We need an electric multirotor cargo drone for contractors who supply mast sites and mountain huts, where a helicopter costs too much per trip. It has to lift 350 kg on a hook with an M16 stud, stand over a crate 0.8 m on each side, and land on grass or gravel at up to 2 g. If one motor dies at full load, it must still fly home. It works in rain and on 45 °C days. Keep it within 7 m over the rotors. Two people must be able to get it through a 3.3 m gate by hand, propellers still on, and it must refuse to start if anything they moved isn't secured again.

The customers already have the batteries, and each aircraft carries four. A pack is 320 mm square and 220 mm tall, weighs 50 kg, and gives 720 V, or 840 V fully charged. Packs get swapped between flights, so they need to go in and out easily. Hover at full load may draw 149 kW from the four together. Without packs I want the aircraft at 250 kg.

We'll build 24 a year. Parts and labour should stay under 90,000 euros each, without batteries. We're a machining and sheet metal shop: we have no composites room, and we can't solution-treat castings here. Buy in whatever somebody else already makes well. If a target can't be reached, tell me which one and by how much.

**Design reasoning**

**What 350 kg turns into**

The payload, 200 kg of packs and an airframe that comes out at 287 kg make 837 kg at take-off. The frame is sized for a peak thrust of 2.22 times that, or 2.28 kN for each of eight arms; the motors' ten-second torque of 81 to 90 N m should give about 1.9 times. This, not landing, is the worst load for most of the frame. A 2 g landing on four feet puts 837 × 9.81 × 2 / 4 = 4.1 kN on each leg.

**Eight arms with two rotors each**

Sixteen single rotors on one ring would reach the 7 m limit with propellers of only 1.05 m. That is 13.9 m² of disc, and sixteen arms to build. Eight coaxial pairs with 1,606 mm propellers give 16.2 m² within 6.11 m. The rotor axes stand 2,250 mm from the centre and 1,722 mm apart, so neighbouring discs clear by 116 mm.

Four larger pairs would need fewer arms. But when a motor dies, its opposite number must back off too, and the rest would then carry 8/6 of their load. With sixteen motors they carry 16/14.

**Motor torque**

Hover takes about 44 N m at 2,000 rpm from each motor. Thrust and torque both grow with the square of speed, so one dead motor raises the others to 44 × 16/14 = 50 N m. Losing a whole arm raises them to 59 N m. The motor is ordered for 55 N m continuous, so losing an arm means landing at once. Its 172 × 40 mm stator then works at about 29 kPa of shear in the gap (55 N m over 2π × 0.0865² × 0.04 m³).

Direct drive needs no gearbox. The stator, magnets, controller and propeller are bought. We turn the base, bell and shaft, which runs in two 6005 bearings. Vanes under the bell's top draw cooling air through the coils.

**Getting through the gate**

Plug-in arms would break the wiring at every trip. Folding keeps it whole. If the arms folded upward, thrust would try to open the joint, and a latch 118 mm from the pin would carry 2.28 × 1.338 / 0.118 = 26 kN. Folding downward, thrust presses the joint's upper faces together. The latch on top then holds only the arm's weight on the ground, about 2.2 kN or twice that in a 2 g landing, plus 3 kN of preload, so a bought 9 kN draw latch will do.

The hinge pin takes the pull instead. With the contact centred 38 mm above the tube's axis, that is 3.05 kN m / 0.092 m = 33 kN, or 108 MPa in double shear in a 14 mm alloy steel pin.

The arm folds 85°. Each propeller is first turned 10° off square and strapped, so that neighbouring blades overlap instead of meeting. Two sensors in series at each joint see the latch's bail hooked and drawn down. An open latch or a broken lead blocks the start.

**A frame that closes its own loads**

Arms are 80 × 3 mm tube. Held only by the hub, a tube would see 2.28 kN × 1.80 m = 4.1 kN m at the rim. A strut from the tray to the arm, 822 mm from the centre, cuts the worst moment to 3.26 kN m, or 242 MPa. 6061 would be close to yield there, so the arm tubes are 7075.

With the rim clamp as pivot, the strut holds down 2.28 × 1.80 / 0.37 = 11 kN. Two struts pull up on each tray corner, so each leg pushes up at the hub with about 22 kN. The hub's 4 mm floor can't carry that in bending. A 7075 bearer above each leg takes it to the two nearest arm clamps, which closes the loop.

Carbon tubes could be bought in, and would be lighter. The cost aim decides for drawn aluminium, which we saw and drill ourselves.

**Legs, tray and hook**

The legs splay 15° each way, and stand the hook's seat 1,051 mm above the ground. Level with the top of the crate, there is about 940 mm between them. Skids tie the feet together and spread the load on soft ground.

The tray has four bays, 330 mm wide between lattice walls and open at the outer end, so a pack slides in and is strapped. The hook screws into a 10 kN load cell. The cell rests on the middle of the tray floor, which is screwed up to a block. From there four struts run up to the leg tops, each pulling about 2.5 kN at peak thrust, so the rest of the floor doesn't carry the cargo.

**Making 24 a year**

- Hub plates, covers, tray floor and bay walls are laser cut.
- Clamps, sleeves, bearers and drive housings are milled. One housing half serves above and below the arm, and one clamp serves both the arm roots and the controllers.
- The leg sockets, tray corners, brace corners and skid tees have skewed bores that would waste much metal if milled from solid. They are investment cast in A356, heat treated outside, then machined.
- Tip covers are printed, which needs no tool.

**High voltage, leads and rain**

Each pack feeds a 200 A fuse and a contactor. The ten-second peak of 720 A is 180 A a pack. Four fuse boards under four hatches feed the sixteen controllers. Leads run inside the arms and cross each hinge with slack between rubber grips. Foam seals the hub's top. With 840 V on open terminals inside, the sides need sealing too. Once the top is screwed down, polyurethane sealant is run along them from outside: into the 0.3 mm gaps between walls and rim clamps, the clamps' 2 mm slits, and the seams at tubes, floor and top. Water that still gets in leaves through holes in the floor.

**Assembly and service**

Tray and brace frames are bonded first, then the legs are pinned and bonded into them. The hub floor goes on with its clamps, then its electrics, followed by inner arms, rods and struts. Each outer arm is built on the bench and pinned on. Propellers go on last. With its propeller off and its leads unplugged, a motor comes off whole, since holes in the bell reach its screws, and a worn skid comes out after two pins.

**Check against the brief**

- 350 kg payload: to be tested. It rests on the propellers' thrust. They must be bought to a thrust curve, since a blade as narrow as the one drawn may give only about 70% of it.
- 149 kW in hover: missed by about 15 kW. Treating each pair as one ideal disc already takes 118 kW, good rotors and drives 118 / (0.8 × 0.9) = 164 kW, and thin mountain air takes more. Can the packs give that, or must the propellers grow by at least a tenth, on longer arms, with legs some 0.2 m taller on the same track, so that the folded blades clear both ground and legs?
- One motor out at full load: 50 of 55 N m on paper; to be tested. Propellers a tenth larger take a tenth more torque for the same thrust, so all 55 N m, and would need stronger motors.
- 250 kg empty: missed, at 287 kg. Aluminium tubes and motors with failure margin are the price. Are 37 kg more acceptable, with dampers, sensors and thicker legs and skids still to add?
- 7 m over the rotors: met, 6.11 m.
- 3.3 m gate, by hand: missed. Folded, it fits, at about 2.95 m on the widest heading. But it has no wheels, and dragging 287 kg on its skids takes about 1.4 kN at a friction of 0.5, too much for two people. It needs a trolley with a jack, rolled under before the folded blades close every side. Lowering an arm takes some 190 N at the rotor, and a dropped arm can injure, so each joint needs a damper, for which room must still be found between latch, rods and strut. The blades then hang less than 40 mm above a flat floor, so rough ground is a problem without the jack.
- Start blocked unless secured: met for the arms, by the joint sensors; missed for the propellers' and packs' straps, since nothing senses one that is left on or undone. Propeller straps need sensed stowage, pack straps sensed buckles.
- 0.8 m crate and M16 stud: met, with 250 mm left above the crate for the hook. The aircraft has to come down over the crate to within about 100 mm, since braces close all four sides 545 mm up. Its satellite receiver isn't that exact without a correction signal, so it needs a ground station for that, or a brace that opens.
- Packs: they fit, with 5 mm each side and about 250 mm of height under the centre struts. Easy swapping is missed, since 50 kg has to be lifted to a tray 1,055 mm up, which takes two people and risks their backs. It needs a lift table whose top reaches in over skids and braces. Their leads need plugs that match the hub's sockets.
- 2 g on grass or gravel: to be tested for a landing on both skids, missed for one on a single skid. On soft ground a skid's 8.2 kN, spread along it, gives its tube about 326 MPa. That is past yield for 6061, but 326 / 480 = 68% of it for 7075, so the skids are 7075 like the legs. On firm ground the legs see about 240 MPa on four feet. Landing on one skid doubles both figures: the legs reach about yield, and on soft ground the skid passes it even in 7075. A rock under the middle of a skid can bend it too. Legs and skids therefore need a 4 mm wall instead of 2, about 6 kg more, which brings the one-skid figures to some 280 MPa in the legs and 380 in the skid. The skid's sums count on the cast tees holding its ends stiff, and the stress in those tees has yet to be worked out.
- Rain and 45 °C: to be tested, above all the hub's sealed sides and the open motors.
- 24 a year: suits these processes, with heat treatment bought in.
- 90,000 euros: not costed. That takes a priced parts list and our hours, before release. Stock tube, shared pieces and bought stators and controllers serve it.

The frame's natural frequencies may also fall among the rotor speeds. A ground run has to show that.

**Next**

The model that follows has none of these changes yet, and all three points hold up its release.

1. Draw the dampers, strap sensors and thicker legs and skids, and work out the tees.
2. Settle the hover power, then propellers and motors.
3. Order trolley and lift table, settle how it finds the crate, cost the aircraft, and agree the weight.

design.py (build123d, millimetres) builds the pieces and their assembly, and ends with product, the parts list, where each made piece names the folder of its shop programs. Its other words: bodies: what moves as one, the first standing still; joins: how the copies of a body hold; joints: a tree, each at 0 in the pose drawn; stops: copies that meet at the end of a range; cables: drawn only; order: each copy with the way it comes from, and how far; show: about six seconds of the product at work; carries: the load of its use; yearly: how many are made in a year; spec: the ratings, loads, sizes and flows of such a product; drives: what moves each axis; tools: tool points with their payload; balances: it walks, flies, swims or balances. Part 1 of 4:

FILE: design.py
"""Coaxial octocopter for 350 kg of cargo: eight folding arms, sixteen rotors, four battery bays and a skid gear."""
import math
from itertools import pairwise

from build123d import *


# ---------------------------------------------------------------- layout
ARMS = 8
SECTOR = 360 / ARMS
ARM_ANGLES = [SECTOR * (k + 0.5) for k in range(ARMS)]
SIDES = [0, 90, 180, 270]
DIAGONALS = [45, 135, 225, 315]
MOTOR_R = 2250
ARM_Z = 1585
ARM_D = 80
ARM_WALL = 3
ARM_SEAT, ARM_BOND = ARM_D + 0.3, ARM_D + 0.4  # clamps have room for the drawn tube's tolerance, bonded sleeves for the adhesive too
DOWEL_HOLE = 6.2  # in a tube, for the end of an M6 screw that locates it
PITCH = {4: 0.7, 5: 0.8, 6: 1, 8: 1.25, 12: 1.75, 16: 2}
CORE = {4: 3.3, 5: 4.2, 6: 5, 8: 6.8}
CLEAR = {4: 4.5, 5: 5.5, 6: 6.6, 8: 9}
LEAD_IN = 0.5
SINK_D = 9.2  # takes an M4 countersunk head a little under the face

# ---------------------------------------------------------------- hub
HUB_FLAT = 450  # centre to a side
HUB_NOSE = 465  # centre to the flat at an arm
HUB_ROOM = 98
PLATE_T = 4
COVER_T = 1.5
SEAM = 0.4
FLOOR_Z = ARM_Z - HUB_ROOM / 2  # top of the hub's floor
DECK_Z = ARM_Z + HUB_ROOM / 2
CLAMP_T = 25
CLAMP_HALF = 44
CLAMP_WIDE = 54
CLAMP_EAR = 12  # top of the pinch ear above the tube's axis
CLAMP_BLEND = 3.5
CLAMP_SCREW_Y = 30
CLAMP_THREAD = 13
CLAMP_PINCH_Y = 47.5
CLAMP_PINCH_SEAT = 10
CLAMP_PINCH_THREAD = 18
CLAMP_SPOT = 9.5
SLIT = 2
ROOT_CLAMP_R = 153
RIM_CLAMP_R = HUB_NOSE - CLAMP_T / 2
WALL_WEB, WALL_FLANGE, WALL_LIP = 2, 14, 4  # the side walls are channels
WALL_HALF = HUB_FLAT * math.tan(math.radians(SECTOR / 2)) - (CLAMP_WIDE + 0.3) / math.cos(math.radians(SECTOR / 2))
WALL_SCREW_IN = 8
WALL_TOP_SCREWS, WALL_LOW_SCREWS = (-85, 0, 85), (-85, 85)
PANEL_D = 330
HATCH_IN, HATCH_OUT, HATCH_SIDE = 182, 422, 27  # from the centre, and from an arm's axis
HATCH_SCREW_IN = 7
HATCH_LEDGE, WINDOW_CORNER, WELL_D = 18, 12, 270  # openings in the upper plate
REBATE_W, REBATE_DEEP, GASKET_W, GASKET_T = 5.2, 1, 5, 1.5  # the lids squeeze the foam by a third
DRAIN_R, DRAIN_D = 420, 6  # sealant, which is not drawn, closes the hub's sides; what still gets in runs out here, below all live metal
BEARER_R, BEARER_T, BEARER_H, BEARER_CROWN = 427.5, 16, 50, 50  # carries a leg's thrust to two rim clamps
BEARER_HALF, BEARER_NECK, BEARER_END_H, BEARER_BLEND = 133.5, 112, 20, 7.5
BEARER_NOTCH, BEARER_NOTCH_CORNER = (3.5, 36), 5.5
ANTENNA_R, ANTENNA_D, ANTENNA_H = 385, 18, 18  # the satellite antennas stand wholly above the cover
AERIAL_AT, AERIAL_D, AERIAL_L = (402, -100), 9, 31  # the radio's two aerials hang under the floor on opposite sides
COAX_THREAD, COAX_PITCH, COAX_HOLE, COAX_NUT, COAX_TAIL = 6.35, 0.706, 6.5, (8, 2), 5  # SMA bulkhead, 1/4-36
SOCKET_R, SOCKET_SLOT = 350, (26, 70)

# ---------------------------------------------------------------- folding joint (x from its faces, outward)
JOINT_R = 912
INNER_TUBE_R = 135
SLEEVE_D = 90
SLEEVE_LIP_D, LIP_ROUND = 60, 3  # the cables' way, rounded where the fold draws them over it
INNER_LEN, INNER_HEAD, INNER_LIP, INNER_KEEL = 102, 26, 20, 58
OUTER_LEN, OUTER_HEAD, OUTER_LIP, OUTER_KEEL = 130, 68, 42, 48
HEAD_HALF, HEAD_TOP, HEAD_LOW, HEAD_CORNER = 46, 48, 46, 31
RIB_HALF, RIB_BLEND = 13, 9.5
EAR_TOP, EAR_LEN, EAR_SCREW_Z, EAR_SLIT, EAR_SLIT_LEN = 57, 28, 50, 3, 50
SPOT_D = 11
HINGE_DROP, HINGE_D, KNUCKLE_R, KNUCKLE_HALF, KNUCKLE_PLAY, KNUCKLE_BLEND = 54, 14, 13, 22, 0.2, 5.5
NOTCH_DEEP, NOTCH_ROOF, NOTCH_CORNER = 13.5, 33, 3.5
FOLD = 85  # short of a right angle, so that the lower propeller clears the legs
HEEL = NOTCH_DEEP / math.tan(math.radians(FOLD / 2))  # the heels meet when the arm has folded
BUSH_OD, BUSH_L, BUSH_GRIP = 16, 15, 0.05  # wrapped bush 14 x 16 x 15
PIN_HEAD_D, PIN_HEAD_T, PIN_FLATS, PIN_THREAD, PIN_THREAD_L, PIN_RELIEF = 22, 4, 19, 12, 17, (9.4, 3)
RING_LUG = (-13, 60)
STRUT_LUG, STRUT_LUG_LOW, STRUT_LUG_BLEND = (-90, -69), 81, 5.5
DOWEL_X = 54
VENT_R, VENT_D = 745, 10
GROMMET_HOLE, GROMMET_BORE, GROMMET_D, GROMMET_LIP = 24, 20, 30, 2
FEED_HOLE_R = 405
GRIP_X, GRIP_T, GRIP_D, GRIP_EYE, GRIP_SLOT, GRIP_SLIT = 185, 5, 74.6, (9.6, 2.2), (35, 2.9), 2.5  # slit rubber discs hold the leads on both sides of the hinge
SIGNAL_UP, SIGNAL_LANES = 21, (7, 11.5, 16)  # where the thin leads lie in an arm
LATCH_PIVOT, LATCH_TRUNNION, LATCH_BOW, TRUNNION_D = (36, 64), (72, 61), (-14, 64), 14  # the trunnion lies 5 degrees past dead centre
LATCH_BASE, LATCH_T, LATCH_HALF, LATCH_SCREWS = (22, 100), 3, 9.5, (47, 59)
LEVER_END, LEVER_TOP, LEVER_GAP, LEVER_SHEET, LEVER_SWING = 150, 87, 6.2, 2.5, 110
BAIL_WIRE, BAIL_HALF, BAIL_LIFT, BAIL_REST = 8, 16, 130, (4, 0.25)  # the rest's length, and its gap to the hooked bail
BAIL_STRETCH = 0.04  # its nuts are set to 3 kN more than the arm's weight, so 45 N lift the lever even under thrust
BAIL_L = math.dist(LATCH_TRUNNION, LATCH_BOW) - BAIL_STRETCH
CATCH_X, CATCH_T, CATCH_W, CATCH_FOOT, CATCH_TOP = 97, 0.8, 10, 9, 95  # a spring leaf snaps over the shut lever
CATCH_BARB, CATCH_SLOT, CATCH_BEND = 2.6, (96.6, 109), 6
KEEPER_BASE, KEEPER_RAMP, KEEPER_POST, KEEPER_TOP, KEEPER_CORNER = (-58, -1), 12, 12, 73, 3.2
KEEPER_SCREWS, KEEPER_SEAT, KEEPER_WELL = (-27, -40), 52, 9  # the screws go on through the tube's wall and locate the sleeve
SHELF_Z, THROAT_Z = LATCH_BOW[1] - BAIL_WIRE / 2 - 0.1, LATCH_BOW[1] + BAIL_WIRE / 2 + 0.6  # the bow slides home on a shelf, over its sensor
KEEPER_SENSOR, LEVER_SENSOR = (-15, 0, HEAD_TOP), (33, BAIL_HALF, 46.4)  # their seats: one sees the bow in the keeper, one the bail drawn down by the lever
SENSOR_OUT, SENSOR_L = 11.2, 30  # each is set by its thread to 0.8 from the bail
COLLAR_R, COLLAR_D, COLLAR_W, COLLAR_EYE_Z, COLLAR_EYE_R, COLLAR_LUG, COLLAR_BLEND = 1830, 88, 28, 56, 9, 4, 5.5

# ---------------------------------------------------------------- drive unit (x from the rotors' axis, outward)
HOUSING_IN, HOUSING_OUT, HOUSING_HALF, HOUSING_DECK, HOUSING_GAP = -104, 92, 44, 60, 0.5
FLANGE_HALF, SKIRT_HALF, FLANGE_EDGE, FLANGE_X = 62, 45, 9, (-86, -62, 62, 86)
FLANGE_ROUND, FLANGE_BLEND = 12, 8.5
HOUSING_SCREWS, HOUSING_SCREW_Y, HOUSING_SEAT, HOUSING_SPOT = (-46, 0, 46), 52, 11, 14.5
HOUSING_POCKETS, POCKET_Y, POCKET_ROOF, POCKET_CORNER = ((-76, -38), (-17, 17), (38, 72)), (13, 39), 52, 7.5
FLUTE_Z, FLUTE_W, FLUTE_DEEP = 44, 6, 1.5
LEDGE_Z, LEDGE_END, LEDGE_Y, LEDGE_CORNER, LEDGE_SCREW, LEDGE_THREAD = 51, -80, 15, 5.5, (-96, 33), 11  # the screws stand clear of the motor's flange
LEAD_WAY, LEAD_ROOF, LEAD_X, LEAD_SLOT, LEAD_HOLE = 16, 54, -40, 18, 15  # the phase leads' way
LINER_L, LINER_ID, LINER_SCREWS, LINER_SEAT, LINER_LIP = 62, 60, (42, 76), 50, (40, 6)  # the lip takes the arm's earth screw
CAP_T, CAP_NOSE, CAP_SCREW, CAP_SEAT, CAP_THREAD = 16, 36, (27, 50), 7, 11
LIGHT_D, LIGHT_FLANGE_D, LIGHT_FLANGE_T, LIGHT_L, BEZEL_D, BEZEL_T = 60, 68, 3, 26, 68, 3
ESC_END, ESC_HALF, ESC_TOP, ESC_SLOPE, ESC_CLAMP_X, ESC_EAR_T, ESC_FEED_X = -265, 36, 78, (-135, -116), -198, 5, -155

# motor, z from the housing's deck
MOTOR_D = 190
FOOT_D, FOOT_H, SPIGOT_D, SPIGOT_H, SPIGOT_SEAT = 100, 10, 56, 3, 5.5
VENT_PLATE = (13, 18)
MOTOR_VENTS, MOTOR_VENT_R, MOTOR_SPOKE, MOTOR_VENT_CORNER = 12, (67, 88), 7, 5.5
CARRIER_D, CARRIER_TOP, CARRIER_WALL, CARRIER_STEP, BASE_FLOOR, TOWER_D = 120, 56, 4, 3, 16, 56
BASE_SCREW, BASE_THREAD = 27, 16
BEARING_ID, BEARING_RACE, BEARING_OD, BEARING_W, BEARING_Z, SHOULDER_D = 25, 32, 47, 12, (5, 42), 41  # bearing 6005, sealed, clearance C3
STATOR_D, STATOR_Z, STATOR_H, SLOTS, COIL_OUT = 172, 21, 40, 36, 4
COIL_ROOM, COIL_GAP = (129, 168), 1.5  # a ring-shaped recess in the base's flange and in the bell's vanes clears the coils' ends
COIL_FLOOR, COIL_ROOF = STATOR_Z - COIL_OUT - COIL_GAP, STATOR_Z + STATOR_H + COIL_OUT + COIL_GAP
POLES, AIR_GAP, MAGNET_T, IRON_T, MAGNET_H = 42, 1, 3, 3, 41
RING_D = STATOR_D + 2 * (AIR_GAP + MAGNET_T + IRON_T)
RING_Z = STATOR_Z + (STATOR_H - MAGNET_H) / 2
BELL_RIM, BELL_IN, BELL_TOP, BELL_EDGE, BOSS_D, BOSS_TOP = 19.5, 63, 71, 2, 60, 81
FAN_VANES, FAN_VANE, FAN_IN, FAN_TOP, FAN_CORNER = 12, 4, 31, 68, 5.5  # vanes under the bell's top draw air from the base's vents through the coils
OUTLET_H, OUTLET_SAW_D, OUTLET_SAW_R = 7, 40, 102  # slots under the bell's top edge let it out, and drain a lower motor
REACH_HOLE = 13  # over each motor screw, under the blades' roots
SHAFT_END, SHAFT_RELIEF, SHAFT_COLLAR_D, SHAFT_FLANGE_D, SHAFT_FLANGE_T = -4.5, (22.6, 4, 6.5), 31, 58, 7.5
SPACER_ID, SPACER_OD, SPACER_PLUS, SHAFT_NUT_H = 25.4, 30, 0.05, 9  # nut KMK5; the spacer is longer than the shoulders are apart
PILOT_D, PILOT_H, PILOT_THREAD = 20, 8, 18  # the shaft's nose is the propellers' 20 mm centre bore; its M8 takes a puller
BELL_SCREWS, BELL_SEAT, BELL_SPOT = 3, 75.5, 9.5
PROP_PCD, PROP_SCREWS, PROP_HUB_D, PROP_HUB_T, PROP_EYE = 46, 6, 72, 16, 12  # the screws go through the bell into the shaft's flange
PROP_PITCH = 584
PROP_SET = 2
PROP_PARK = 10  # turned so far off square and strapped to the collar's eye, the blades of all eight folded arms overlap with 30 to spare
BLADE = [  # radius, chord, share of the full pitch angle, thickness, sweep, droop
    (15, 62, 0, 14, 0, 0), (60, 68, 0.04, 13, 1, 0), (120, 78, 0.3, 12, 4, 0), (200, 90, 0.68, 10.5, 7, 1), (280, 93, 0.92, 9, 8, 2),
    (400, 83, 1, 7.5, 6, 2), (550, 64, 1, 6, 3, 1), (680, 49, 1, 4.5, 1, 0), (750, 41, 1, 3.8, 0, 0), (782, 34, 1, 3.2, 3, 3), (803, 12, 1, 1.8, 17, 11)]

# ---------------------------------------------------------------- rods
ROD_D, ROD_WALL = 25, 2.5
EYE_R, EYE_T, EYE_HOLE = 11, 7.9, 8.1
FORK_SHOULDER, FORK_SPIGOT, FORK_SLOT, FORK_THROAT, FORK_FLAT, FORK_BORE, FORK_BORE_L = 20, 35, 8.2, 13, 10, 14, 35
ROD_THREAD, ROD_PITCH, ROD_TAPPED, FORK_RELIEF = 22, 1, 33, (20.4, 2.5)  # half a turn of a fork sets its rod's length by 0.5
ROD_END, JAM_NUT = 29, (27, 5)  # from the eye to the tube: each fork can go 4 in or out, and a thin nut locks it
ROD_BOLT, ROD_BOLT_HEAD, ROD_BOLT_TAIL, ROD_BOLT_NECK, ROD_WASHER = (8, 6), (13, 5.5, 4), 11, (4.58, 2.6), (6.4, 12, 1.6)  # shoulder screw ISO 7379 8 x 20, M6
TRAY_PIN_ALONG, TRAY_PIN_OUT, TRAY_PIN_PLAY, TRAY_PIN_NECK = 362, 478, 0.04, 5.5
TRAY_PIN_HEAD_D, TRAY_PIN_HEAD_T, TRAY_PIN_SCREW, TRAY_PIN_BORE = 46, 6, 17, (12, 40)  # two screws draw its head against the corner's inner face

# ---------------------------------------------------------------- landing gear and tray
LEG_D, LEG_WALL, SPLAY, TRACK, SKID_L, PLUG_T = 40, 2, 15, 1400, 1600, 5
FITTING_D, STUB_D, BOND, FITTING_BLEND, CORED_D = 48, 45, 0.3, 5, 32
SKID_Z = FITTING_D / 2
BRACE_Z, BRACE_SLEEVE, BRACE_STUB, BRACE_SEAT = 545, (-90, 75), 100, 32
TRAY_Z, CORNER_SLEEVE, CORNER_SLEEVE_D, CORNER_REACH, CORNER_SEAT, CORNER_WALL, CORNER_BLEND = 1026, (-110, 90), 50, 120, 34, 4, 3
BEAM_W, BEAM_H, BEAM_WALL, BEAM_CORNER, BEAM_SCREWS = 40, 50, 4, 3, (-130, 130)
TEE_HALF, TEE_BRANCH, TEE_SEAT, TEE_EAR_AT, TEE_EAR_R, TEE_EAR_HALF = 60, 112, 30, (33, 92), 10, 9
TEE_SAW_D, TEE_SAW_AT = 80, (55, 82)
CROSS_PIN_D, CROSS_PIN_L, SKID_PIN_X = 6, 50, -40  # a worn skid comes out with its two pins
BRACE_PIN, CORNER_PIN, BRACE_PORTS, CORNER_PORTS, PORT_D = 58, 70, (-60, 42), (-70, 50), 3  # along a leg: each corner is pinned dry, then the adhesive is injected
LEG_LEAN = math.degrees(math.atan(math.sqrt(2) * math.tan(math.radians(SPLAY))))  # in the diagonal plane
TEE_LEAN = math.degrees(math.asin(math.sin(math.radians(LEG_LEAN)) / math.sqrt(2)))
LEG_TOP_Z = FLOOR_Z - PLATE_T
TOP_FLANGE, TOP_FLANGE_HALF, TOP_FLANGE_T, TOP_SCREW_R, TOP_SCREW_Y = (-66, 31), 41, 12, (365, BEARER_R), 31
TOP_SLEEVE, TOP_SEAT, TOP_LUG, TOP_BLEND = 85, 20, (-39, -38), 1
LEG_L = (LEG_TOP_Z - SKID_Z) / math.cos(math.radians(LEG_LEAN)) - TOP_SEAT - TEE_SEAT
TRAY_T, TRAY_END, TRAY_HALF, TAB_END, TAB_HALF, STRAP_SLOT = 4, 500, 200, 535, 70, (8, 60)
TRAY_TOP = TRAY_Z + BEAM_H / 2 + TRAY_T
BAY_HALF, LATTICE_L, LATTICE_H, LATTICE_T, LATTICE_BEND = 165, 330, 142, 3, 4
LATTICE_FOOT, LATTICE_FOOT_L, LATTICE_SCREWS, LATTICE_SCREW_Y = 28, 264, (-70, 70), 20
LATTICE_NOTCH, LATTICE_RAIL, LATTICE_BAR, LATTICE_SLOT, LATTICE_CORNER = 10, 9, 16, 8, 6
HOOK_HUB_D, HOOK_HUB_H, HOOK_LUG, HOOK_SCREW_R, HOOK_THREAD, HOOK_BLEND = 96, 32, (50, 48), 38, 14, 7.5
CELL_D, CELL_H, CELL_NOSE_D, CELL_LEAD_R, CELL_LEAD_HOLE = 58, 24, 28, 23, 6
CELL_SCREW_R, CELL_THREAD = 23, 10  # three screws hold the cell while a hook is tightened in it

# ---------------------------------------------------------------- electrics in the hub, z from its floor
TERMINAL_Z, TERMINAL_Y, LUG_T, LUG_L, LUG_D = 57, 16, 2, 27, 9
SOCKET_SCREW_Y, EAR_T = 43, 4
CONTACTOR_R, CONTACTOR_D, CONTACTOR_STUDS, CONTACTOR_EARS = 240, 58, 14, 36
MAIN_FUSE_D, MAIN_FUSE_BODY = 31, 62
BOX_R, BOX_SIZE, BOX_SCREW_Y = 396, (48, 126, 34), 71
MONITOR_AT, MONITOR_SIZE, EAR_OUT = (287, -46), (60, 30, 22), 6
RELAY_AT, RELAY_SIZE, RESISTOR_AT, RESISTOR_SIZE = (296, -50), (40, 28, 40), (296, 56), (50, 16, 16)  # the precharge path
MONITOR_EARTH, ARM_EARTH = (305, -78), (118, -SIGNAL_LANES[1])
SWITCH_AT, SWITCH_D = (402, 100), 16
CELL_ENTRY, GLAND_D, GLAND_THREAD = (330, 14.5), 12, 8
BUS_BASE_D, BUS_BASE_T, BUS_BOSS_D, BUS_BOSS_H, BUS_POST_R, BUS_T, BUS_RELIEF = 208, 16, 84, 24, 98, 6, (8, 3)
PLUS_D, PLUS_LUG, PLUS_SCREW_R = 84, (30, 7), 12
MINUS_D, MINUS_LUG, MINUS_SCREW_R, BUS_THREAD = (116, 160), (72, -7), 72, 9  # 14 of creepage to the earthed screws
BOARD_T, BOARD_HOLE, PAD_TOP, FEED_TOP = 1.6, 4.3, 7.6, 11.6  # the tops of the fuse boards' screw terminals
FUSE_BOARD_R, FUSE_BOARD, FUSE_BOARD_HOLES, FUSE_BOARD_UP = 330, (150, 136), (134, 120), 20
FEED_PADS, OUT_PADS_X, OUT_PADS_Y = (-60, 14), (20, 45), (-42, -14, 14, 42)
FEED_PINS, FEED_PITCH, FEED_PIN_HOLE = 5, 2.54, 1.5  # the square of pins of a press-fit terminal M6, 250 A
SIGNAL_BOARD_D, SIGNAL_BOARD_UP, ARM_PLUG_R, KEEPER_PLUG_R, AUX_PLUG_R, PILOT_PLUG_R, PACK_PLUG_Y = 208, 35, 84, 76.5, 94, 50, 5.5
SIGNAL_Z = BUS_BASE_T + SIGNAL_BOARD_UP + BOARD_T
DAMPER_D, DAMPER_H, DAMPER_GRID, PILOT_BOX = 15, 15, (64, 44), (90, 64, 24)

UP, DOWN = (Align.CENTER, Align.CENTER, Align.MIN), (Align.CENTER, Align.CENTER, Align.MAX)
X, Y, Z = Vector(1, 0, 0), Vector(0, 1, 0), Vector(0, 0, 1)


# ================================================================ helpers
def sin(degrees):
    return math.sin(math.radians(degrees))


def cos(degrees):
    return math.cos(math.radians(degrees))


def tan(degrees):
    return math.tan(math.radians(degrees))


def turn(angle, x, y=0):
    return (x * cos(angle) - y * sin(angle), x * sin(angle) + y * cos(angle))


def ring_of(angles, *points):
    return [turn(angle, *point) for angle in angles for point in points]


def facing(point, normal):
    """A place on a face, with z pointing out of the work."""
    return Location(Plane(origin=point, z_dir=normal))


def outline(points, plane=Plane.XY):
    """A face through points; a third number rounds that corner."""
    face = Face(Wire.make_polygon([p[:2] for p in points]))
    for p in points:
        if len(p) > 2 and p[2]:
            face = face.fillet_2d(p[2], [face.vertices().sort_by_distance((*p[:2], 0))[0]])
    return plane.from_local_coords(face if face.normal_at().Z > 0 else -face)


def both_sides(points, flip):
    return points + [(flip[0] * a, flip[1] * b, r) for a, b, r in points[::-1]]


def half_section(points):
    """(radius, z) points as a face to revolve about z."""
    return outline(points, Plane.XZ)


def slab(x0, x1, y0, y1, z0, z1):
    return Solid.make_box(x1 - x0, y1 - y0, z1 - z0, Plane((x0, y0, z0)))


def rod(d, start, way, length):
    return Solid.make_cylinder(d / 2, length, Plane(origin=start, z_dir=way))


def across(d, at, length):
    return rod(d, (at[0], -length / 2, at[1]), Y, length)


def drill_depth(size, thread):
    return thread + math.ceil(3 * PITCH[size])


def tapped(size, thread):
    """A blind tapped hole, down from z = 0: the thread at its major diameter, then the tap drill and its point."""
    core, deep = CORE[size] / 2, drill_depth(size, thread)
    return Solid.revolve(half_section([(0, 0), (size / 2, 0), (size / 2, -thread), (core, -thread), (core, -deep), (0, -deep - core * tan(20))]), 360, Axis.Z)


def lead_in(d):
    """The chamfer at the mouth of a bore that goes down from z = 0."""
    return Solid.revolve(half_section([(0, 0), (d / 2 + LEAD_IN, 0), (d / 2 - LEAD_IN, -2 * LEAD_IN), (0, -2 * LEAD_IN)]), 360, Axis.Z)


def leg_half(z):
    """Half the distance between the legs at height z."""
    return TRACK / 2 - (z - SKID_Z) * tan(SPLAY)


def tube(d, wall, length):
    with BuildPart() as piece:
        with BuildSketch(Plane.YZ):
            Circle(d / 2)
            Circle(d / 2 - wall, mode=Mode.SUBTRACT)
        extrude(amount=length)
    return piece.part


# ================================================================ hub
ROOT_HOLES = ring_of(ARM_ANGLES, (ROOT_CLAMP_R, -CLAMP_SCREW_Y), (ROOT_CLAMP_R, CLAMP_SCREW_Y))
RIM_HOLES = ring_of(ARM_ANGLES, (RIM_CLAMP_R, -CLAMP_SCREW_Y), (RIM_CLAMP_R, CLAMP_SCREW_Y))
WALL_TOP_HOLES = ring_of(SIDES + DIAGONALS, *[(HUB_FLAT - WALL_SCREW_IN, y) for y in WALL_TOP_SCREWS])
WALL_LOW_HOLES = ring_of(SIDES + DIAGONALS, *[(HUB_FLAT - WALL_SCREW_IN, y) for y in WALL_LOW_SCREWS])
HATCH_HOLES = [(x, s * (x * tan(SECTOR / 2) - (HATCH_SIDE + HATCH_SCREW_IN) / cos(SECTOR / 2)))
               for x in (HATCH_IN + HATCH_SCREW_IN, (HATCH_IN + HATCH_OUT) / 2, HATCH_OUT - HATCH_SCREW_IN) for s in (-1, 1)] + [(HATCH_OUT - HATCH_SCREW_IN, 0)]
COVER_HOLES = ring_of(SIDES, *HATCH_HOLES[:4])
DECK_TAPPED = COVER_HOLES + ring_of(DIAGONALS, *HATCH_HOLES)
LEG_TOP_R = leg_half(LEG_TOP_Z) * math.sqrt(2)
TOP_HOLES = [(r - LEG_TOP_R, s * TOP_SCREW_Y) for r in TOP_SCREW_R for s in (-1, 1)]
LEG_HOLES, BEARER_HOLES = (ring_of(DIAGONALS, (r, -TOP_SCREW_Y), (r, TOP_SCREW_Y)) for r in TOP_SCREW_R)
SOCKET_HOLES = ring_of(SIDES, (SOCKET_R, -SOCKET_SCREW_Y), (SOCKET_R, SOCKET_SCREW_Y))
CONTACTOR_HOLES = ring_of(SIDES, (CONTACTOR_R - CONTACTOR_EARS, TERMINAL_Y), (CONTACTOR_R + CONTACTOR_EARS, TERMINAL_Y))
BOX_HOLES = ring_of(SIDES, (BOX_R, -BOX_SCREW_Y), (BOX_R, BOX_SCREW_Y))
SMALL_UNITS = ((SIDES[1], MONITOR_AT, MONITOR_SIZE), (SIDES[2], RELAY_AT, RELAY_SIZE), (SIDES[2], RESISTOR_AT, RESISTOR_SIZE))
UNIT_HOLES = SOCKET_HOLES + CONTACTOR_HOLES + BOX_HOLES + [turn(side, x + s * (size[0] / 2 + EAR_OUT), y) for side, (x, y), size in SMALL_UNITS for s in (-1, 1)]
EARTH_HOLES = ring_of(ARM_ANGLES, ARM_EARTH) + [turn(SIDES[1], *MONITOR_EARTH)]
FUSE_BOARD_CORNERS = [(i * FUSE_BOARD_HOLES[0] / 2, j * FUSE_BOARD_HOLES[1] / 2) for i in (-1, 1) for j in (-1, 1)]
FUSE_BOARD_POSTS = ring_of(DIAGONALS, *[(FUSE_BOARD_R + x, y) for x, y in FUSE_BOARD_CORNERS])
BUS_HOLES = ring_of(ARM_ANGLES[1::2], (BUS_POST_R, 0))
SIGNAL_POSTS = ring_of(ARM_ANGLES[::2], (BUS_POST_R, 0))
FLOOR_TAPPED = UNIT_HOLES + FUSE_BOARD_POSTS + BUS_HOLES + EARTH_HOLES
SWITCH_HOLE, CELL_ENTRY_HOLE = turn(SIDES[3], *SWITCH_AT), turn(DIAGONALS[0], *CELL_ENTRY)
ANTENNA_HOLES, AERIAL_HOLES = ring_of(SIDES[::2], (ANTENNA_R, 0)), ring_of(SIDES[1::2], AERIAL_AT)


def hub_outline():
    half = (HUB_FLAT - HUB_NOSE * cos(SECTOR / 2)) / sin(SECTOR / 2)
    return outline(ring_of(ARM_ANGLES, (HUB_NOSE, -half), (HUB_NOSE, half)))


def sector_window(inner, outer, side, corner):
    """A trapezium between two arms, its sides that far from their axes."""
    near, far = (a * tan(SECTOR / 2) - side / cos(SECTOR / 2) for a in (inner, outer))
    return outline([(inner, -near, corner), (outer, -far, corner), (outer, far, corner), (inner, near, corner)])


def deck_window(wider=0):
    return sector_window(HATCH_IN + HATCH_LEDGE - wider, HATCH_OUT - HATCH_LEDGE + wider, HATCH_SIDE + HATCH_LEDGE - wider, WINDOW_CORNER + wider)


def make_hub_floor():
    with BuildPart() as floor:
        with BuildSketch():
            add(hub_outline())
            with PolarLocations(SOCKET_R, len(SIDES)):
                RectangleRounded(*SOCKET_SLOT, 6, mode=Mode.SUBTRACT)
            for holes, d in ((ROOT_HOLES + RIM_HOLES, CLEAR[6]), (WALL_LOW_HOLES, CLEAR[4]), (LEG_HOLES + BEARER_HOLES, CLEAR[8]), (FLOOR_TAPPED, 4), ([SWITCH_HOLE], SWITCH_D + 0.2),
                             ([CELL_ENTRY_HOLE], GLAND_D + 0.3), (AERIAL_HOLES, COAX_HOLE), (ring_of(ARM_ANGLES, (DRAIN_R, 0)), DRAIN_D)):
                with Locations(*holes):
                    Circle(d / 2, mode=Mode.SUBTRACT)
        extrude(amount=PLATE_T)
    return floor.part


def make_hub_deck():  # the upper plate under the cover
    with BuildPart() as deck:
        with BuildSketch():
            add(hub_outline())
            Circle(WELL_D / 2, mode=Mode.SUBTRACT)
            with PolarLocations(0, ARMS):
                add(deck_window(), mode=Mode.SUBTRACT)
            for holes, d in ((ROOT_HOLES + RIM_HOLES, CLEAR[6]), (WALL_TOP_HOLES, CLEAR[4]), (DECK_TAPPED, 4)):
                with Locations(*holes):
                    Circle(d / 2, mode=Mode.SUBTRACT)
        extrude(amount=PLATE_T)
        with BuildSketch(Plane.XY.offset(PLATE_T)):  # rebates for the gaskets
            Circle(WELL_D / 2 + REBATE_W)
            with PolarLocations(0, ARMS):
                add(deck_window(REBATE_W))
        extrude(amount=-REBATE_DEEP, mode=Mode.SUBTRACT)
    return deck.part


def make_window_gasket():
    with BuildPart() as gasket:
        with BuildSketch():
            add(deck_window(GASKET_W))
            add(deck_window(), mode=Mode.SUBTRACT)
        extrude(amount=GASKET_T)
    return gasket.part


def make_well_gasket():
    with BuildPart() as gasket:
        with BuildSketch():
            Circle(WELL_D / 2 + GASKET_W)
            Circle(WELL_D / 2, mode=Mode.SUBTRACT)
        extrude(amount=GASKET_T)
    return gasket.part


def make_hub_cover():
    with BuildPart() as cover:
        with BuildSketch():
            add(hub_outline())
            Circle(PANEL_D / 2 + SEAM, mode=Mode.SUBTRACT)
            with PolarLocations(0, len(DIAGONALS), DIAGONALS[0]):
                add(sector_window(HATCH_IN - SEAM, HATCH_OUT + SEAM, HATCH_SIDE - SEAM, 4 + SEAM), mode=Mode.SUBTRACT)
            for holes, d in ((RIM_HOLES, CLEAR[6]), (WALL_TOP_HOLES + COVER_HOLES, CLEAR[4]), (ANTENNA_HOLES, COAX_HOLE)):
                with Locations(*holes):
                    Circle(d / 2, mode=Mode.SUBTRACT)
        extrude(amount=COVER_T)
    return cover.part


def make_hatch():
    with BuildPart() as hatch:
        with BuildSketch():
            add(sector_window(HATCH_IN, HATCH_OUT, HATCH_SIDE, 4))
            with Locations(*HATCH_HOLES):
                Circle(CLEAR[4] / 2, mode=Mode.SUBTRACT)
        extrude(amount=COVER_T)
    return hatch.part


def make_centre_panel():
    with BuildPart() as panel:
        with BuildSketch():
            Circle(PANEL_D / 2)
            with Locations(*ROOT_HOLES):
                Circle(CLEAR[6] / 2, mode=Mode.SUBTRACT)
        extrude(amount=COVER_T)
    return panel.part


WALL_SECTION = [(x, s * z) for s in (1, -1) for x, z in [(0, HUB_ROOM / 2), (-WALL_FLANGE, HUB_ROOM / 2), (-WALL_FLANGE, HUB_ROOM / 2 - WALL_LIP), (-WALL_WEB, HUB_ROOM / 2 - WALL_LIP)][::s]]


def make_hub_wall():
    """A channel along y with its outer face at x = 0, mitred to lie against two rim clamps."""
    with BuildPart() as wall:
        extrude(outline(WALL_SECTION, Plane.XZ), amount=WALL_HALF, both=True)
        back = WALL_HALF - WALL_FLANGE * tan(SECTOR / 2)
        extrude(outline([(0, -WALL_HALF), (0, WALL_HALF), (-WALL_FLANGE, back), (-WALL_FLANGE, -back)]), amount=HUB_ROOM, both=True, mode=Mode.INTERSECT)
        for side, places in ((1, WALL_TOP_SCREWS), (-1, WALL_LOW_SCREWS)):
            with Locations(*[facing((-WALL_SCREW_IN, y, side * HUB_ROOM / 2), side * Z) for y in places]):
                Hole(4 / 2, WALL_LIP + 1)
    return wall.part


def clamp_block(section):
    """A slit block round an arm tube (along x), with two M6 above and below and an M5 pinch screw."""
    with BuildPart() as block:
        extrude(outline(section, Plane.YZ), amount=CLAMP_T / 2, both=True)
        Cylinder(ARM_SEAT / 2, CLAMP_T, rotation=(0, 90, 0), mode=Mode.SUBTRACT)
        with Locations(*[facing((s * CLAMP_T / 2, 0, 0), s * X) for s in (-1, 1)]):
            add(lead_in(ARM_SEAT), mode=Mode.SUBTRACT)
        with Locations(*[facing((0, j * CLAMP_SCREW_Y, s * HUB_ROOM / 2), s * Z) for s in (-1, 1) for j in (-1, 1)]):
            add(tapped(6, CLAMP_THREAD), mode=Mode.SUBTRACT)
        with Locations((0, CLAMP_PINCH_Y, 0)):
            Cylinder(CORE[5] / 2, HUB_ROOM, mode=Mode.SUBTRACT)
            Cylinder(5 / 2, CLAMP_PINCH_THREAD, align=DOWN, mode=Mode.SUBTRACT)
            Cylinder(CLEAR[5] / 2, HUB_ROOM, align=UP, mode=Mode.SUBTRACT)
        with Locations((0, CLAMP_PINCH_Y, CLAMP_PINCH_SEAT)):
            Cylinder(CLAMP_SPOT / 2, HUB_ROOM, align=UP, mode=Mode.SUBTRACT)
        add(slab(-CLAMP_T, CLAMP_T, 0, CLAMP_WIDE, -SLIT / 2, SLIT / 2), mode=Mode.SUBTRACT)
    return block.part


def make_rim_clamp():
    with BuildPart() as clamp:
        add(clamp_block([(i * CLAMP_WIDE, j * HUB_ROOM / 2) for i, j in ((1, 1), (-1, 1), (-1, -1), (1, -1))]))
        with BuildSketch(Plane.XY.offset(-HUB_ROOM / 2)):  # a leg's bearer ends in one of these notches
            with Locations(*[(-CLAMP_T / 2, side * CLAMP_WIDE) for side in (-1, 1)]):
                RectangleRounded(CLAMP_T + 2 * BEARER_NOTCH[0], 2 * (CLAMP_WIDE - BEARER_NOTCH[1]), BEARER_NOTCH_CORNER)
        extrude(amount=BEARER_END_H, mode=Mode.SUBTRACT)
    return clamp.part


def make_leg_bearer():
    side = [(BEARER_HALF, 0, 0), (BEARER_HALF, BEARER_END_H, 0), (BEARER_NECK, BEARER_END_H, BEARER_BLEND), (BEARER_CROWN, BEARER_H, BEARER_BLEND)]
    with BuildPart() as bearer:
        extrude(outline(both_sides(side, (-1, 1)), Plane.YZ), amount=BEARER_T / 2, both=True)
        with Locations(*[(0, way * TOP_SCREW_Y, BEARER_H) for way in (-1, 1)]):
            Hole(CLEAR[8] / 2)
    return bearer.part


def make_tube_clamp():
    """Holds an inner arm's root in the hub, and the two controllers on an outer arm."""
    top, low = HUB_ROOM / 2, -CLAMP_PINCH_THREAD - 8
    with BuildPart() as clamp:
        add(clamp_block([(CLAMP_HALF - 2, top, 4), (-CLAMP_HALF, top, 4), (-CLAMP_HALF, -top, 4), (CLAMP_HALF - 2, -top, 4), (CLAMP_HALF - 2, low, CLAMP_BLEND), (CLAMP_WIDE, low, 3),
                         (CLAMP_WIDE, CLAMP_EAR, 1), (CLAMP_HALF - 2, CLAMP_EAR, CLAMP_BLEND)]))
        Cylinder(6 / 2, top, align=UP, mode=Mode.SUBTRACT)  # at a root, a set screw through it into the tube sets the arm's reach and roll
    return clamp.part


# ================================================================ arms
INNER_TUBE_L = JOINT_R - INNER_LIP - INNER_TUBE_R
OUTER_TUBE_R = JOINT_R + OUTER_LIP
OUTER_TUBE_L = MOTOR_R + HOUSING_OUT - OUTER_TUBE_R
INNER_TUBE_HOLES = [(VENT_R - INNER_TUBE_R, Z, VENT_D), *[(FEED_HOLE_R - INNER_TUBE_R, s * Y, GROMMET_HOLE) for s in (-1, 1)],
                    *[(r - INNER_TUBE_R, Z, DOWEL_HOLE) for r in (ROOT_CLAMP_R, *[JOINT_R + x for x in KEEPER_SCREWS])]]
OUTER_TUBE_HOLES = [hole for s in (-1, 1) for hole in [(DOWEL_X - OUTER_LIP, s * Y, DOWEL_HOLE), (MOTOR_R + ESC_FEED_X - OUTER_TUBE_R, s * Z, GROMMET_HOLE),
                                                      *[(MOTOR_R + x - OUTER_TUBE_R, s * Z, CLEAR[6]) for x in LINER_SCREWS]]]


def arm_tube(length, holes):
    with BuildPart() as arm:
        add(tube(ARM_D, ARM_WALL, length))
        for x, way, d in holes:
            with Locations(facing(X * x + way * ARM_D / 2, way)):
                Hole(d / 2, ARM_D / 4)
    return arm.part


def make_inner_tube():
    return arm_tube(INNER_TUBE_L, INNER_TUBE_HOLES)


def make_outer_tube():
    return arm_tube(OUTER_TUBE_L, OUTER_TUBE_HOLES)


def make_cable_grip():
    """Its eye takes the four power leads, and its slot the thin ones; the slit lets it round the finished loom."""
    with BuildPart() as grip:
        with BuildSketch():
            Circle(GRIP_D / 2)
            RectangleRounded(GRIP_EYE[0], *GRIP_EYE, mode=Mode.SUBTRACT)
            with Locations((0, SIGNAL_UP)):
                SlotOverall(*GRIP_SLOT, mode=Mode.SUBTRACT)
            Rectangle(GRIP_SLIT, GRIP_D, align=(Align.CENTER, Align.MIN), mode=Mode.SUBTRACT)
        extrude(amount=GRIP_T)
    return grip.part


def ribbed_ring(d, ribs, blend):
    """A circle across x with ribs (half width, z of the tip), blended in."""
    with BuildSketch() as section:
        Circle(d / 2)
        for half, tip in ribs:
            with Locations((0, tip / 2)):
                Rectangle(2 * half, abs(tip))
        fillet([v for v in section.vertices() if abs(math.hypot(v.X, v.Y) - d / 2) < 0.01 and abs(v.Y) > 1], blend)
    return Plane.YZ.from_local_coords(section.sketch.face())


def knuckle_side(way, length, low):
    """A sleeve's head and knuckle from the side; way is -1 for the inner sleeve and 1 for the outer."""
    slope = math.degrees(math.acos(KNUCKLE_R / math.hypot(NOTCH_DEEP, HEEL))) - FOLD / 2  # of the underside, which touches the knuckle and runs through the heel
    touch = (-KNUCKLE_R * sin(slope), -KNUCKLE_R * cos(slope))
    heel = (NOTCH_DEEP + 3, -HEEL - 3 * tan(slope))
    rise = math.sqrt((KNUCKLE_R + KNUCKLE_BLEND) ** 2 - KNUCKLE_BLEND**2)
    share = KNUCKLE_R / (KNUCKLE_R + KNUCKLE_BLEND)
    top = HEAD_TOP + HINGE_DROP
    spot = lambda x, z: (way * x, z - HINGE_DROP)
    with BuildSketch(Plane.XZ) as side:
        with BuildLine():
            Polyline(spot(*touch), spot(*heel), spot(length, HINGE_DROP - low), spot(length, top), spot(0, top), spot(0, rise))
            TangentArc(spot(0, rise), spot(-KNUCKLE_BLEND * share, rise * share), tangent=(0, -1))
            ThreePointArc(spot(-KNUCKLE_BLEND * share, rise * share), spot(-KNUCKLE_R, 0), spot(*touch))
        make_face()
    return side.sketch


def pinch_ears(x, side):
    """What an M6 pinch screw takes out of two ears at x, above (1) or below (-1) the tube."""
    at = Vector(x, 0, side * EAR_SCREW_Z)
    return [rod(SPOT_D, at + RIB_HALF * Y, Y, ARM_D), rod(CLEAR[6], at, Y, ARM_D), rod(6, at, -Y, ARM_D)]


def cable_way(length):
    """A sleeve's bore for the cables, down from its rounded mouth at z = 0."""
    r = SLEEVE_LIP_D / 2
    return Solid.revolve(half_section([(0, 1), (r + 2 * LIP_ROUND, 1), (r + 2 * LIP_ROUND, 0), (r, 0, LIP_ROUND), (r, -length), (0, -length)]), 360, Axis.Z)


INNER_PINCH_X, OUTER_PINCH_X = EAR_LEN / 2 - INNER_LEN, OUTER_LEN - EAR_LEN / 2
KNUCKLE_LOW = HINGE_DROP + HEEL + 2
STRUT_LEAN = math.degrees(math.atan2(JOINT_R + STRUT_LUG[0] - turn(-ARM_ANGLES[0], TRAY_PIN_OUT, TRAY_PIN_ALONG)[0], ARM_Z + STRUT_LUG[1] - TRAY_Z))
STRUT_EYE = Plane(origin=(STRUT_LUG[0], 0, STRUT_LUG[1]), x_dir=(sin(STRUT_LEAN), 0, cos(STRUT_LEAN)), z_dir=(cos(STRUT_LEAN), 0, -sin(STRUT_LEAN)))  # it holds a strut of either hand

def make_inner_sleeve():
    with BuildPart() as sleeve:
        head = [(HEAD_HALF, -KNUCKLE_LOW), (HEAD_HALF, HEAD_TOP, HEAD_CORNER), (-HEAD_HALF, HEAD_TOP, HEAD_CORNER), (-HEAD_HALF, -KNUCKLE_LOW)]
        extrude(outline(head, Plane.YZ), amount=INNER_HEAD, both=True)
        extrude(knuckle_side(-1, INNER_HEAD, INNER_KEEL), amount=ARM_D, both=True, mode=Mode.INTERSECT)
        notch = [(KNUCKLE_HALF, -ARM_D), (KNUCKLE_HALF, -NOTCH_ROOF, NOTCH_CORNER), (-KNUCKLE_HALF, -NOTCH_ROOF, NOTCH_CORNER), (-KNUCKLE_HALF, -ARM_D)]
        extrude(outline(notch, Plane.YZ), amount=NOTCH_DEEP, both=True, mode=Mode.SUBTRACT)
        barrel = ribbed_ring(SLEEVE_D, [(RIB_HALF, EAR_TOP), (EYE_R, -STRUT_LUG_LOW)], RIB_BLEND)
        extrude(barrel.moved(Pos(-INNER_LEN, 0, 0)), amount=INNER_LEN - INNER_HEAD, dir=X)
        add(slab(EAR_LEN - INNER_LEN, -INNER_HEAD, -HEAD_HALF, HEAD_HALF, HEAD_TOP, ARM_D), mode=Mode.SUBTRACT)
        for side, end in ((-1, -2 * INNER_LEN), (1, -INNER_HEAD)):  # the lower rib is cut down to the strut's lug
            root, tip = (STRUT_LUG[0] + side * EYE_T / 2 / cos(STRUT_LEAN) - (STRUT_LUG[1] + low) * tan(STRUT_LEAN) for low in (HEAD_LOW, STRUT_LUG_LOW))
            extrude(outline([(root, -HEAD_LOW, STRUT_LUG_BLEND), (tip, -STRUT_LUG_LOW), (end, -STRUT_LUG_LOW), (end, -HEAD_LOW)], Plane.XZ), amount=HEAD_HALF, both=True, mode=Mode.SUBTRACT)
        with BuildSketch(STRUT_EYE):
            Rectangle(2 * EYE_R, 4 * EYE_R, align=(Align.MAX, Align.CENTER))
            Circle(EYE_R, mode=Mode.SUBTRACT)
            Circle(EYE_HOLE / 2)
        extrude(amount=EYE_T, both=True, mode=Mode.SUBTRACT)
        with BuildSketch():  # lugs for the ring rods
            with Locations((RING_LUG[0], 0)):
                SlotCenterToCenter(2 * RING_LUG[1], 2 * EYE_R, rotation=90)
            with Locations(*[(RING_LUG[0], side * RING_LUG[1]) for side in (-1, 1)]):
                Circle(EYE_HOLE / 2, mode=Mode.SUBTRACT)
        extrude(amount=EYE_T / 2, both=True)
        add(rod(ARM_BOND, (-INNER_LIP, 0, 0), -X, INNER_LEN), mode=Mode.SUBTRACT)
        with Locations(facing((-INNER_LEN, 0, 0), -X)):
            add(lead_in(ARM_BOND), mode=Mode.SUBTRACT)
        with Locations(facing((0, 0, 0), X)):
            add(cable_way(INNER_LEN), mode=Mode.SUBTRACT)
        with BuildSketch(Plane.XY.offset(EAR_TOP)):
            with Locations((-INNER_LEN, 0)):
                SlotOverall(2 * EAR_SLIT_LEN, EAR_SLIT)
        extrude(amount=-EAR_TOP / 2, mode=Mode.SUBTRACT)
        add(pinch_ears(INNER_PINCH_X, 1), mode=Mode.SUBTRACT)
        add(rod(HINGE_D, (0, -ARM_D, -HINGE_DROP), Y, 2 * ARM_D), mode=Mode.SUBTRACT)
        add([rod(6, (x, 0, ARM_BOND / 2 - 1), Z, ARM_D) for x in KEEPER_SCREWS], mode=Mode.SUBTRACT)
        add(rod(5, KEEPER_SENSOR, -Z, HEAD_TOP), mode=Mode.SUBTRACT)
    return sleeve.part


def make_outer_sleeve():
    half = KNUCKLE_HALF - KNUCKLE_PLAY
    with BuildPart() as sleeve:
        with BuildSketch(Plane.YZ) as head:
            with Locations((0, (HEAD_TOP - HEAD_LOW) / 2)):
                RectangleRounded(2 * HEAD_HALF, HEAD_TOP + HEAD_LOW, HEAD_CORNER)
            Rectangle(2 * half, KNUCKLE_LOW, align=(Align.CENTER, Align.MAX))
            fillet([v for v in head.vertices() if abs(abs(v.X) - half) < 0.01 and v.Y > -HINGE_DROP], RIB_BLEND)
        extrude(amount=OUTER_HEAD, both=True)
        extrude(knuckle_side(1, OUTER_HEAD, OUTER_KEEL), amount=ARM_D, both=True, mode=Mode.INTERSECT)
        for side in (-1, 1):
            notch = [(side * half, -ARM_D), (side * half, -NOTCH_ROOF, NOTCH_CORNER), (side * ARM_D, -NOTCH_ROOF), (side * ARM_D, -ARM_D)]
            extrude(outline(notch, Plane.YZ), amount=NOTCH_DEEP, both=True, mode=Mode.SUBTRACT)
        extrude(ribbed_ring(SLEEVE_D, [(RIB_HALF, -EAR_TOP)], RIB_BLEND).moved(Pos(OUTER_HEAD, 0, 0)), amount=OUTER_LEN - OUTER_HEAD, dir=X)
        add(slab(OUTER_HEAD, OUTER_LEN - EAR_LEN, -HEAD_HALF, HEAD_HALF, -ARM_D, -HEAD_LOW), mode=Mode.SUBTRACT)
        add(rod(ARM_BOND, (OUTER_LIP, 0, 0), X, OUTER_LEN), mode=Mode.SUBTRACT)
        with Locations(facing((OUTER_LEN, 0, 0), X)):
            add(lead_in(ARM_BOND), mode=Mode.SUBTRACT)
        with Locations(facing((0, 0, 0), -X)):
            add(cable_way(OUTER_LEN), mode=Mode.SUBTRACT)
        with BuildSketch(Plane.XY.offset(-EAR_TOP)):
            with Locations((OUTER_LEN, 0)):
                SlotOverall(2 * EAR_SLIT_LEN, EAR_SLIT)
        extrude(amount=EAR_TOP / 2, mode=Mode.SUBTRACT)
        add(pinch_ears(OUTER_PINCH_X, -1), mode=Mode.SUBTRACT)
        add(rod(BUSH_OD, (0, -ARM_D, -HINGE_DROP), Y, 2 * ARM_D), mode=Mode.SUBTRACT)
        with Locations(*[facing((0, side * half, -HINGE_DROP), side * Y) for side in (-1, 1)]):
            add(lead_in(BUSH_OD), mode=Mode.SUBTRACT)
        add(rod(6, (DOWEL_X, -ARM_D, 0), Y, 2 * ARM_D), mode=Mode.SUBTRACT)
        add([rod(6, (x, 0, ARM_BOND / 2 - 1), Z, ARM_D) for x in LATCH_SCREWS], mode=Mode.SUBTRACT)
        add([rod(5, LEVER_SENSOR, -Z, HEAD_TOP), rod(SPOT_D, LEVER_SENSOR, Z, HEAD_TOP)], mode=Mode.SUBTRACT)
    return sleeve.part


def make_keeper():
    """The bow of the latch's bail runs up its ramp and along its shelf into the throat."""
    (back, front), throat = KEEPER_BASE, LATCH_BOW[0] + BAIL_WIRE / 2
    side = [(back, HEAD_TOP), (front, HEAD_TOP), (front, KEEPER_TOP, 5), (LATCH_BOW[0] - 1, KEEPER_TOP, 2), (LATCH_BOW[0] - 1, THROAT_Z), (throat, THROAT_Z, KEEPER_CORNER),
            (throat, SHELF_Z, KEEPER_CORNER), (back + KEEPER_RAMP, SHELF_Z), (back, HEAD_TOP + 2)]
    with BuildPart() as keeper:
        extrude(outline(side, Plane.XZ), amount=LATCH_HALF, both=True)
        for way in (-1, 1):  # the post passes between the bail's legs
            with Locations((front, way * (LATCH_HALF + KEEPER_POST / 2), SHELF_Z)):
                Box(-back, 2 * LATCH_HALF, KEEPER_TOP, align=UP, mode=Mode.SUBTRACT)
        with Locations(*[(x, 0, SHELF_Z) for x in KEEPER_SCREWS]):
            CounterBoreHole(CLEAR[6] / 2, SPOT_D / 2, SHELF_Z - KEEPER_SEAT)
        add(rod(KEEPER_WELL, KEEPER_SENSOR, Z, LATCH_BOW[1] - HEAD_TOP), mode=Mode.SUBTRACT)
    return keeper.part


PIN_GRIP, PIN_SHANK_D = 2 * HEAD_HALF, HINGE_D - 0.03
PIN_PROFILE = [(0, PIN_HEAD_T), (PIN_HEAD_D / 2 - 1, PIN_HEAD_T), (PIN_HEAD_D / 2, PIN_HEAD_T - 1), (PIN_HEAD_D / 2, 0), (PIN_SHANK_D / 2, 0), (PIN_SHANK_D / 2, 1.5 - PIN_GRIP),
               (PIN_SHANK_D / 2 - LEAD_IN, 1 - PIN_GRIP), (PIN_RELIEF[0] / 2, 1 - PIN_GRIP), (PIN_RELIEF[0] / 2, 1 - PIN_GRIP - PIN_RELIEF[1]), (PIN_THREAD / 2, 1 - PIN_GRIP - PIN_RELIEF[1]),
               (PIN_THREAD / 2, 1 - PIN_GRIP - PIN_THREAD_L), (PIN_THREAD / 2 - 1, -PIN_GRIP - PIN_THREAD_L), (0, -PIN_GRIP - PIN_THREAD_L)]


def make_hinge_pin():
    with BuildPart() as pin:
        revolve(half_section(PIN_PROFILE), Axis.Z)
        with Locations(*[(0, side * (PIN_FLATS + PIN_HEAD_D) / 2, 0) for side in (-1, 1)]):  # spanner flats
            Box(PIN_HEAD_D, PIN_HEAD_D, PIN_HEAD_T, align=UP, mode=Mode.SUBTRACT)
    return pin.part


def make_collar():
    with BuildPart() as collar:
        extrude(ribbed_ring(COLLAR_D, [(RIB_HALF, EAR_TOP), (COLLAR_LUG, -COLLAR_EYE_Z - COLLAR_EYE_R - 1)], COLLAR_BLEND), amount=COLLAR_W / 2, both=True)
        root = COLLAR_D / 2 + 2
        flank = math.degrees(math.acos(COLLAR_EYE_R / math.hypot(COLLAR_W / 2, COLLAR_EYE_Z - root)) - math.atan2(COLLAR_EYE_Z - root, COLLAR_W / 2))
        touch = (COLLAR_EYE_R * cos(flank), -COLLAR_EYE_Z - COLLAR_EYE_R * sin(flank))
        with BuildSketch(Plane.XZ):  # the eye for the transport strap
            with BuildLine():
                Polyline(touch, (COLLAR_W / 2, -root), (COLLAR_W / 2, EAR_TOP), (-COLLAR_W / 2, EAR_TOP), (-COLLAR_W / 2, -root), (-touch[0], touch[1]))
                ThreePointArc((-touch[0], touch[1]), (0, -COLLAR_EYE_Z - COLLAR_EYE_R), touch)
            make_face()
            with Locations((0, -COLLAR_EYE_Z)):
                Circle(8 / 2, mode=Mode.SUBTRACT)
        extrude(amount=COLLAR_D, both=True, mode=Mode.INTERSECT)
        Cylinder(ARM_SEAT / 2, COLLAR_W, rotation=(0, 90, 0), mode=Mode.SUBTRACT)
        with Locations(*[facing((s * COLLAR_W / 2, 0, 0), s * X) for s in (-1, 1)]):
            add(lead_in(ARM_SEAT), mode=Mode.SUBTRACT)
        add(slab(-COLLAR_W, COLLAR_W, -SLIT / 2, SLIT / 2, 0, EAR_TOP), mode=Mode.SUBTRACT)
        add(pinch_ears(0, 1), mode=Mode.SUBTRACT)
    return collar.part


# ================================================================ drive unit
FLANGE_ROOT = FLANGE_EDGE + FLANGE_HALF - HOUSING_HALF
HOUSING_SIDE = [(FLANGE_HALF, HOUSING_GAP, 0), (FLANGE_HALF, FLANGE_EDGE, FLANGE_ROUND), (HOUSING_HALF, FLANGE_ROOT, FLANGE_BLEND), (HOUSING_HALF, HOUSING_DECK, 0)]
HOUSING_PLAN = [(HOUSING_IN, SKIRT_HALF, 0), *[(x, y, FLANGE_ROUND) for x, y in zip(FLANGE_X, (SKIRT_HALF, FLANGE_HALF + 1, FLANGE_HALF + 1, SKIRT_HALF))], (HOUSING_OUT, SKIRT_HALF, 0)]
BASE_HOLES = [(i * BASE_SCREW, j * BASE_SCREW) for i in (-1, 1) for j in (-1, 1)]


def make_housing_half():
    """The upper half; the lower is the same piece turned over, so its tapped side meets this one's screws."""
    with BuildPart() as half:
        extrude(outline(both_sides(HOUSING_SIDE, (-1, 1)), Plane.YZ), amount=-2 * HOUSING_IN, both=True)
        extrude(outline(both_sides(HOUSING_PLAN, (1, -1))), amount=2 * HOUSING_DECK, mode=Mode.INTERSECT)
        Cylinder(ARM_SEAT / 2, -3 * HOUSING_IN, rotation=(0, 90, 0), mode=Mode.SUBTRACT)
        with BuildSketch():
            for x0, x1 in HOUSING_POCKETS:
                with Locations(*[((x0 + x1) / 2, side * sum(POCKET_Y) / 2) for side in (-1, 1)]):
                    RectangleRounded(x1 - x0, POCKET_Y[1] - POCKET_Y[0], POCKET_CORNER)
        extrude(amount=POCKET_ROOF, mode=Mode.SUBTRACT)
        with BuildSketch():
            with Locations((HOUSING_IN, 0)):
                RectangleRounded(2 * (LEAD_X - HOUSING_IN) + LEAD_SLOT, LEAD_WAY, POCKET_CORNER)
        extrude(amount=LEAD_ROOF, mode=Mode.SUBTRACT)
        with BuildSketch():
            with Locations((LEAD_X, 0)):
                RectangleRounded(LEAD_SLOT, LEAD_WAY, POCKET_CORNER)
        extrude(amount=HOUSING_DECK, mode=Mode.SUBTRACT)
        with BuildSketch(Plane.XY.offset(LEDGE_Z)):  # ledges for the controller's ears
            with Locations(*[(HOUSING_IN, side * HOUSING_HALF) for side in (-1, 1)]):
                RectangleRounded(2 * (LEDGE_END - HOUSING_IN), 2 * (HOUSING_HALF - LEDGE_Y), LEDGE_CORNER)
        extrude(amount=HOUSING_DECK, mode=Mode.SUBTRACT)
        with Locations(*[(0, side * HOUSING_HALF, FLUTE_Z) for side in (-1, 1)]):
            Box(-3 * HOUSING_IN, 2 * FLUTE_DEEP, FLUTE_W, mode=Mode.SUBTRACT)
        with Locations((0, 0, HOUSING_DECK)):
            Cylinder(SPIGOT_D / 2 + 0.03, SPIGOT_SEAT, align=DOWN, mode=Mode.SUBTRACT)
            add(lead_in(SPIGOT_D), mode=Mode.SUBTRACT)
            with Locations(*BASE_HOLES):
                add(tapped(6, BASE_THREAD), mode=Mode.SUBTRACT)
            with Locations(*[(x, 0) for x in LINER_SCREWS]):
                CounterBoreHole(CLEAR[6] / 2, SPOT_D / 2, HOUSING_DECK - LINER_SEAT)
            with Locations(*[(x, HOUSING_SCREW_Y) for x in HOUSING_SCREWS]):
                CounterBoreHole(CLEAR[8] / 2, HOUSING_SPOT / 2, HOUSING_DECK - HOUSING_SEAT)
            with Locations(*[(x, -HOUSING_SCREW_Y) for x in HOUSING_SCREWS]):
                Hole(8 / 2)
        with Locations(*[(LEDGE_SCREW[0], side * LEDGE_SCREW[1], LEDGE_Z) for side in (-1, 1)]):
            add(tapped(6, LEDGE_THREAD), mode=Mode.SUBTRACT)
        with Locations(*[facing((HOUSING_OUT, side * CAP_SCREW[0], CAP_SCREW[1]), X) for side in (-1, 1)]):
            add(tapped(4, CAP_THREAD), mode=Mode.SUBTRACT)
    return half.part


LINER_D = ARM_D - 2 * ARM_WALL - 0.4  # room for the raw bore and the adhesive
LINER_PROFILE = [(LINER_ID / 2, 0), (LINER_D / 2, 0), (LINER_D / 2, 1 - LINER_L), (LINER_D / 2 - 1, -LINER_L), (LINER_LIP[0] / 2, -LINER_L),
                 (LINER_LIP[0] / 2, LINER_LIP[1] - LINER_L), (LINER_ID / 2, LINER_LIP[1] - LINER_L)]
LINER_EARTH = (-(LINER_ID + LINER_LIP[0]) / 4, 0, LINER_LIP[1] - LINER_L)


def make_liner():  # keeps the tube round under the clamp; z = 0 is the tube's end
    with BuildPart() as liner:
        revolve(half_section(LINER_PROFILE), Axis.Z)
        with Locations(*[(0, 0, x - HOUSING_OUT) for x in LINER_SCREWS]):
            Cylinder(6 / 2, ARM_D, rotation=(0, 90, 0), mode=Mode.SUBTRACT)
        add(rod(4, LINER_EARTH, -Z, LINER_L), mode=Mode.SUBTRACT)
    return liner.part


CAP_HOLES = [(i * CAP_SCREW[1], j * CAP_SCREW[0]) for i in (-1, 1) for j in (-1, 1)]
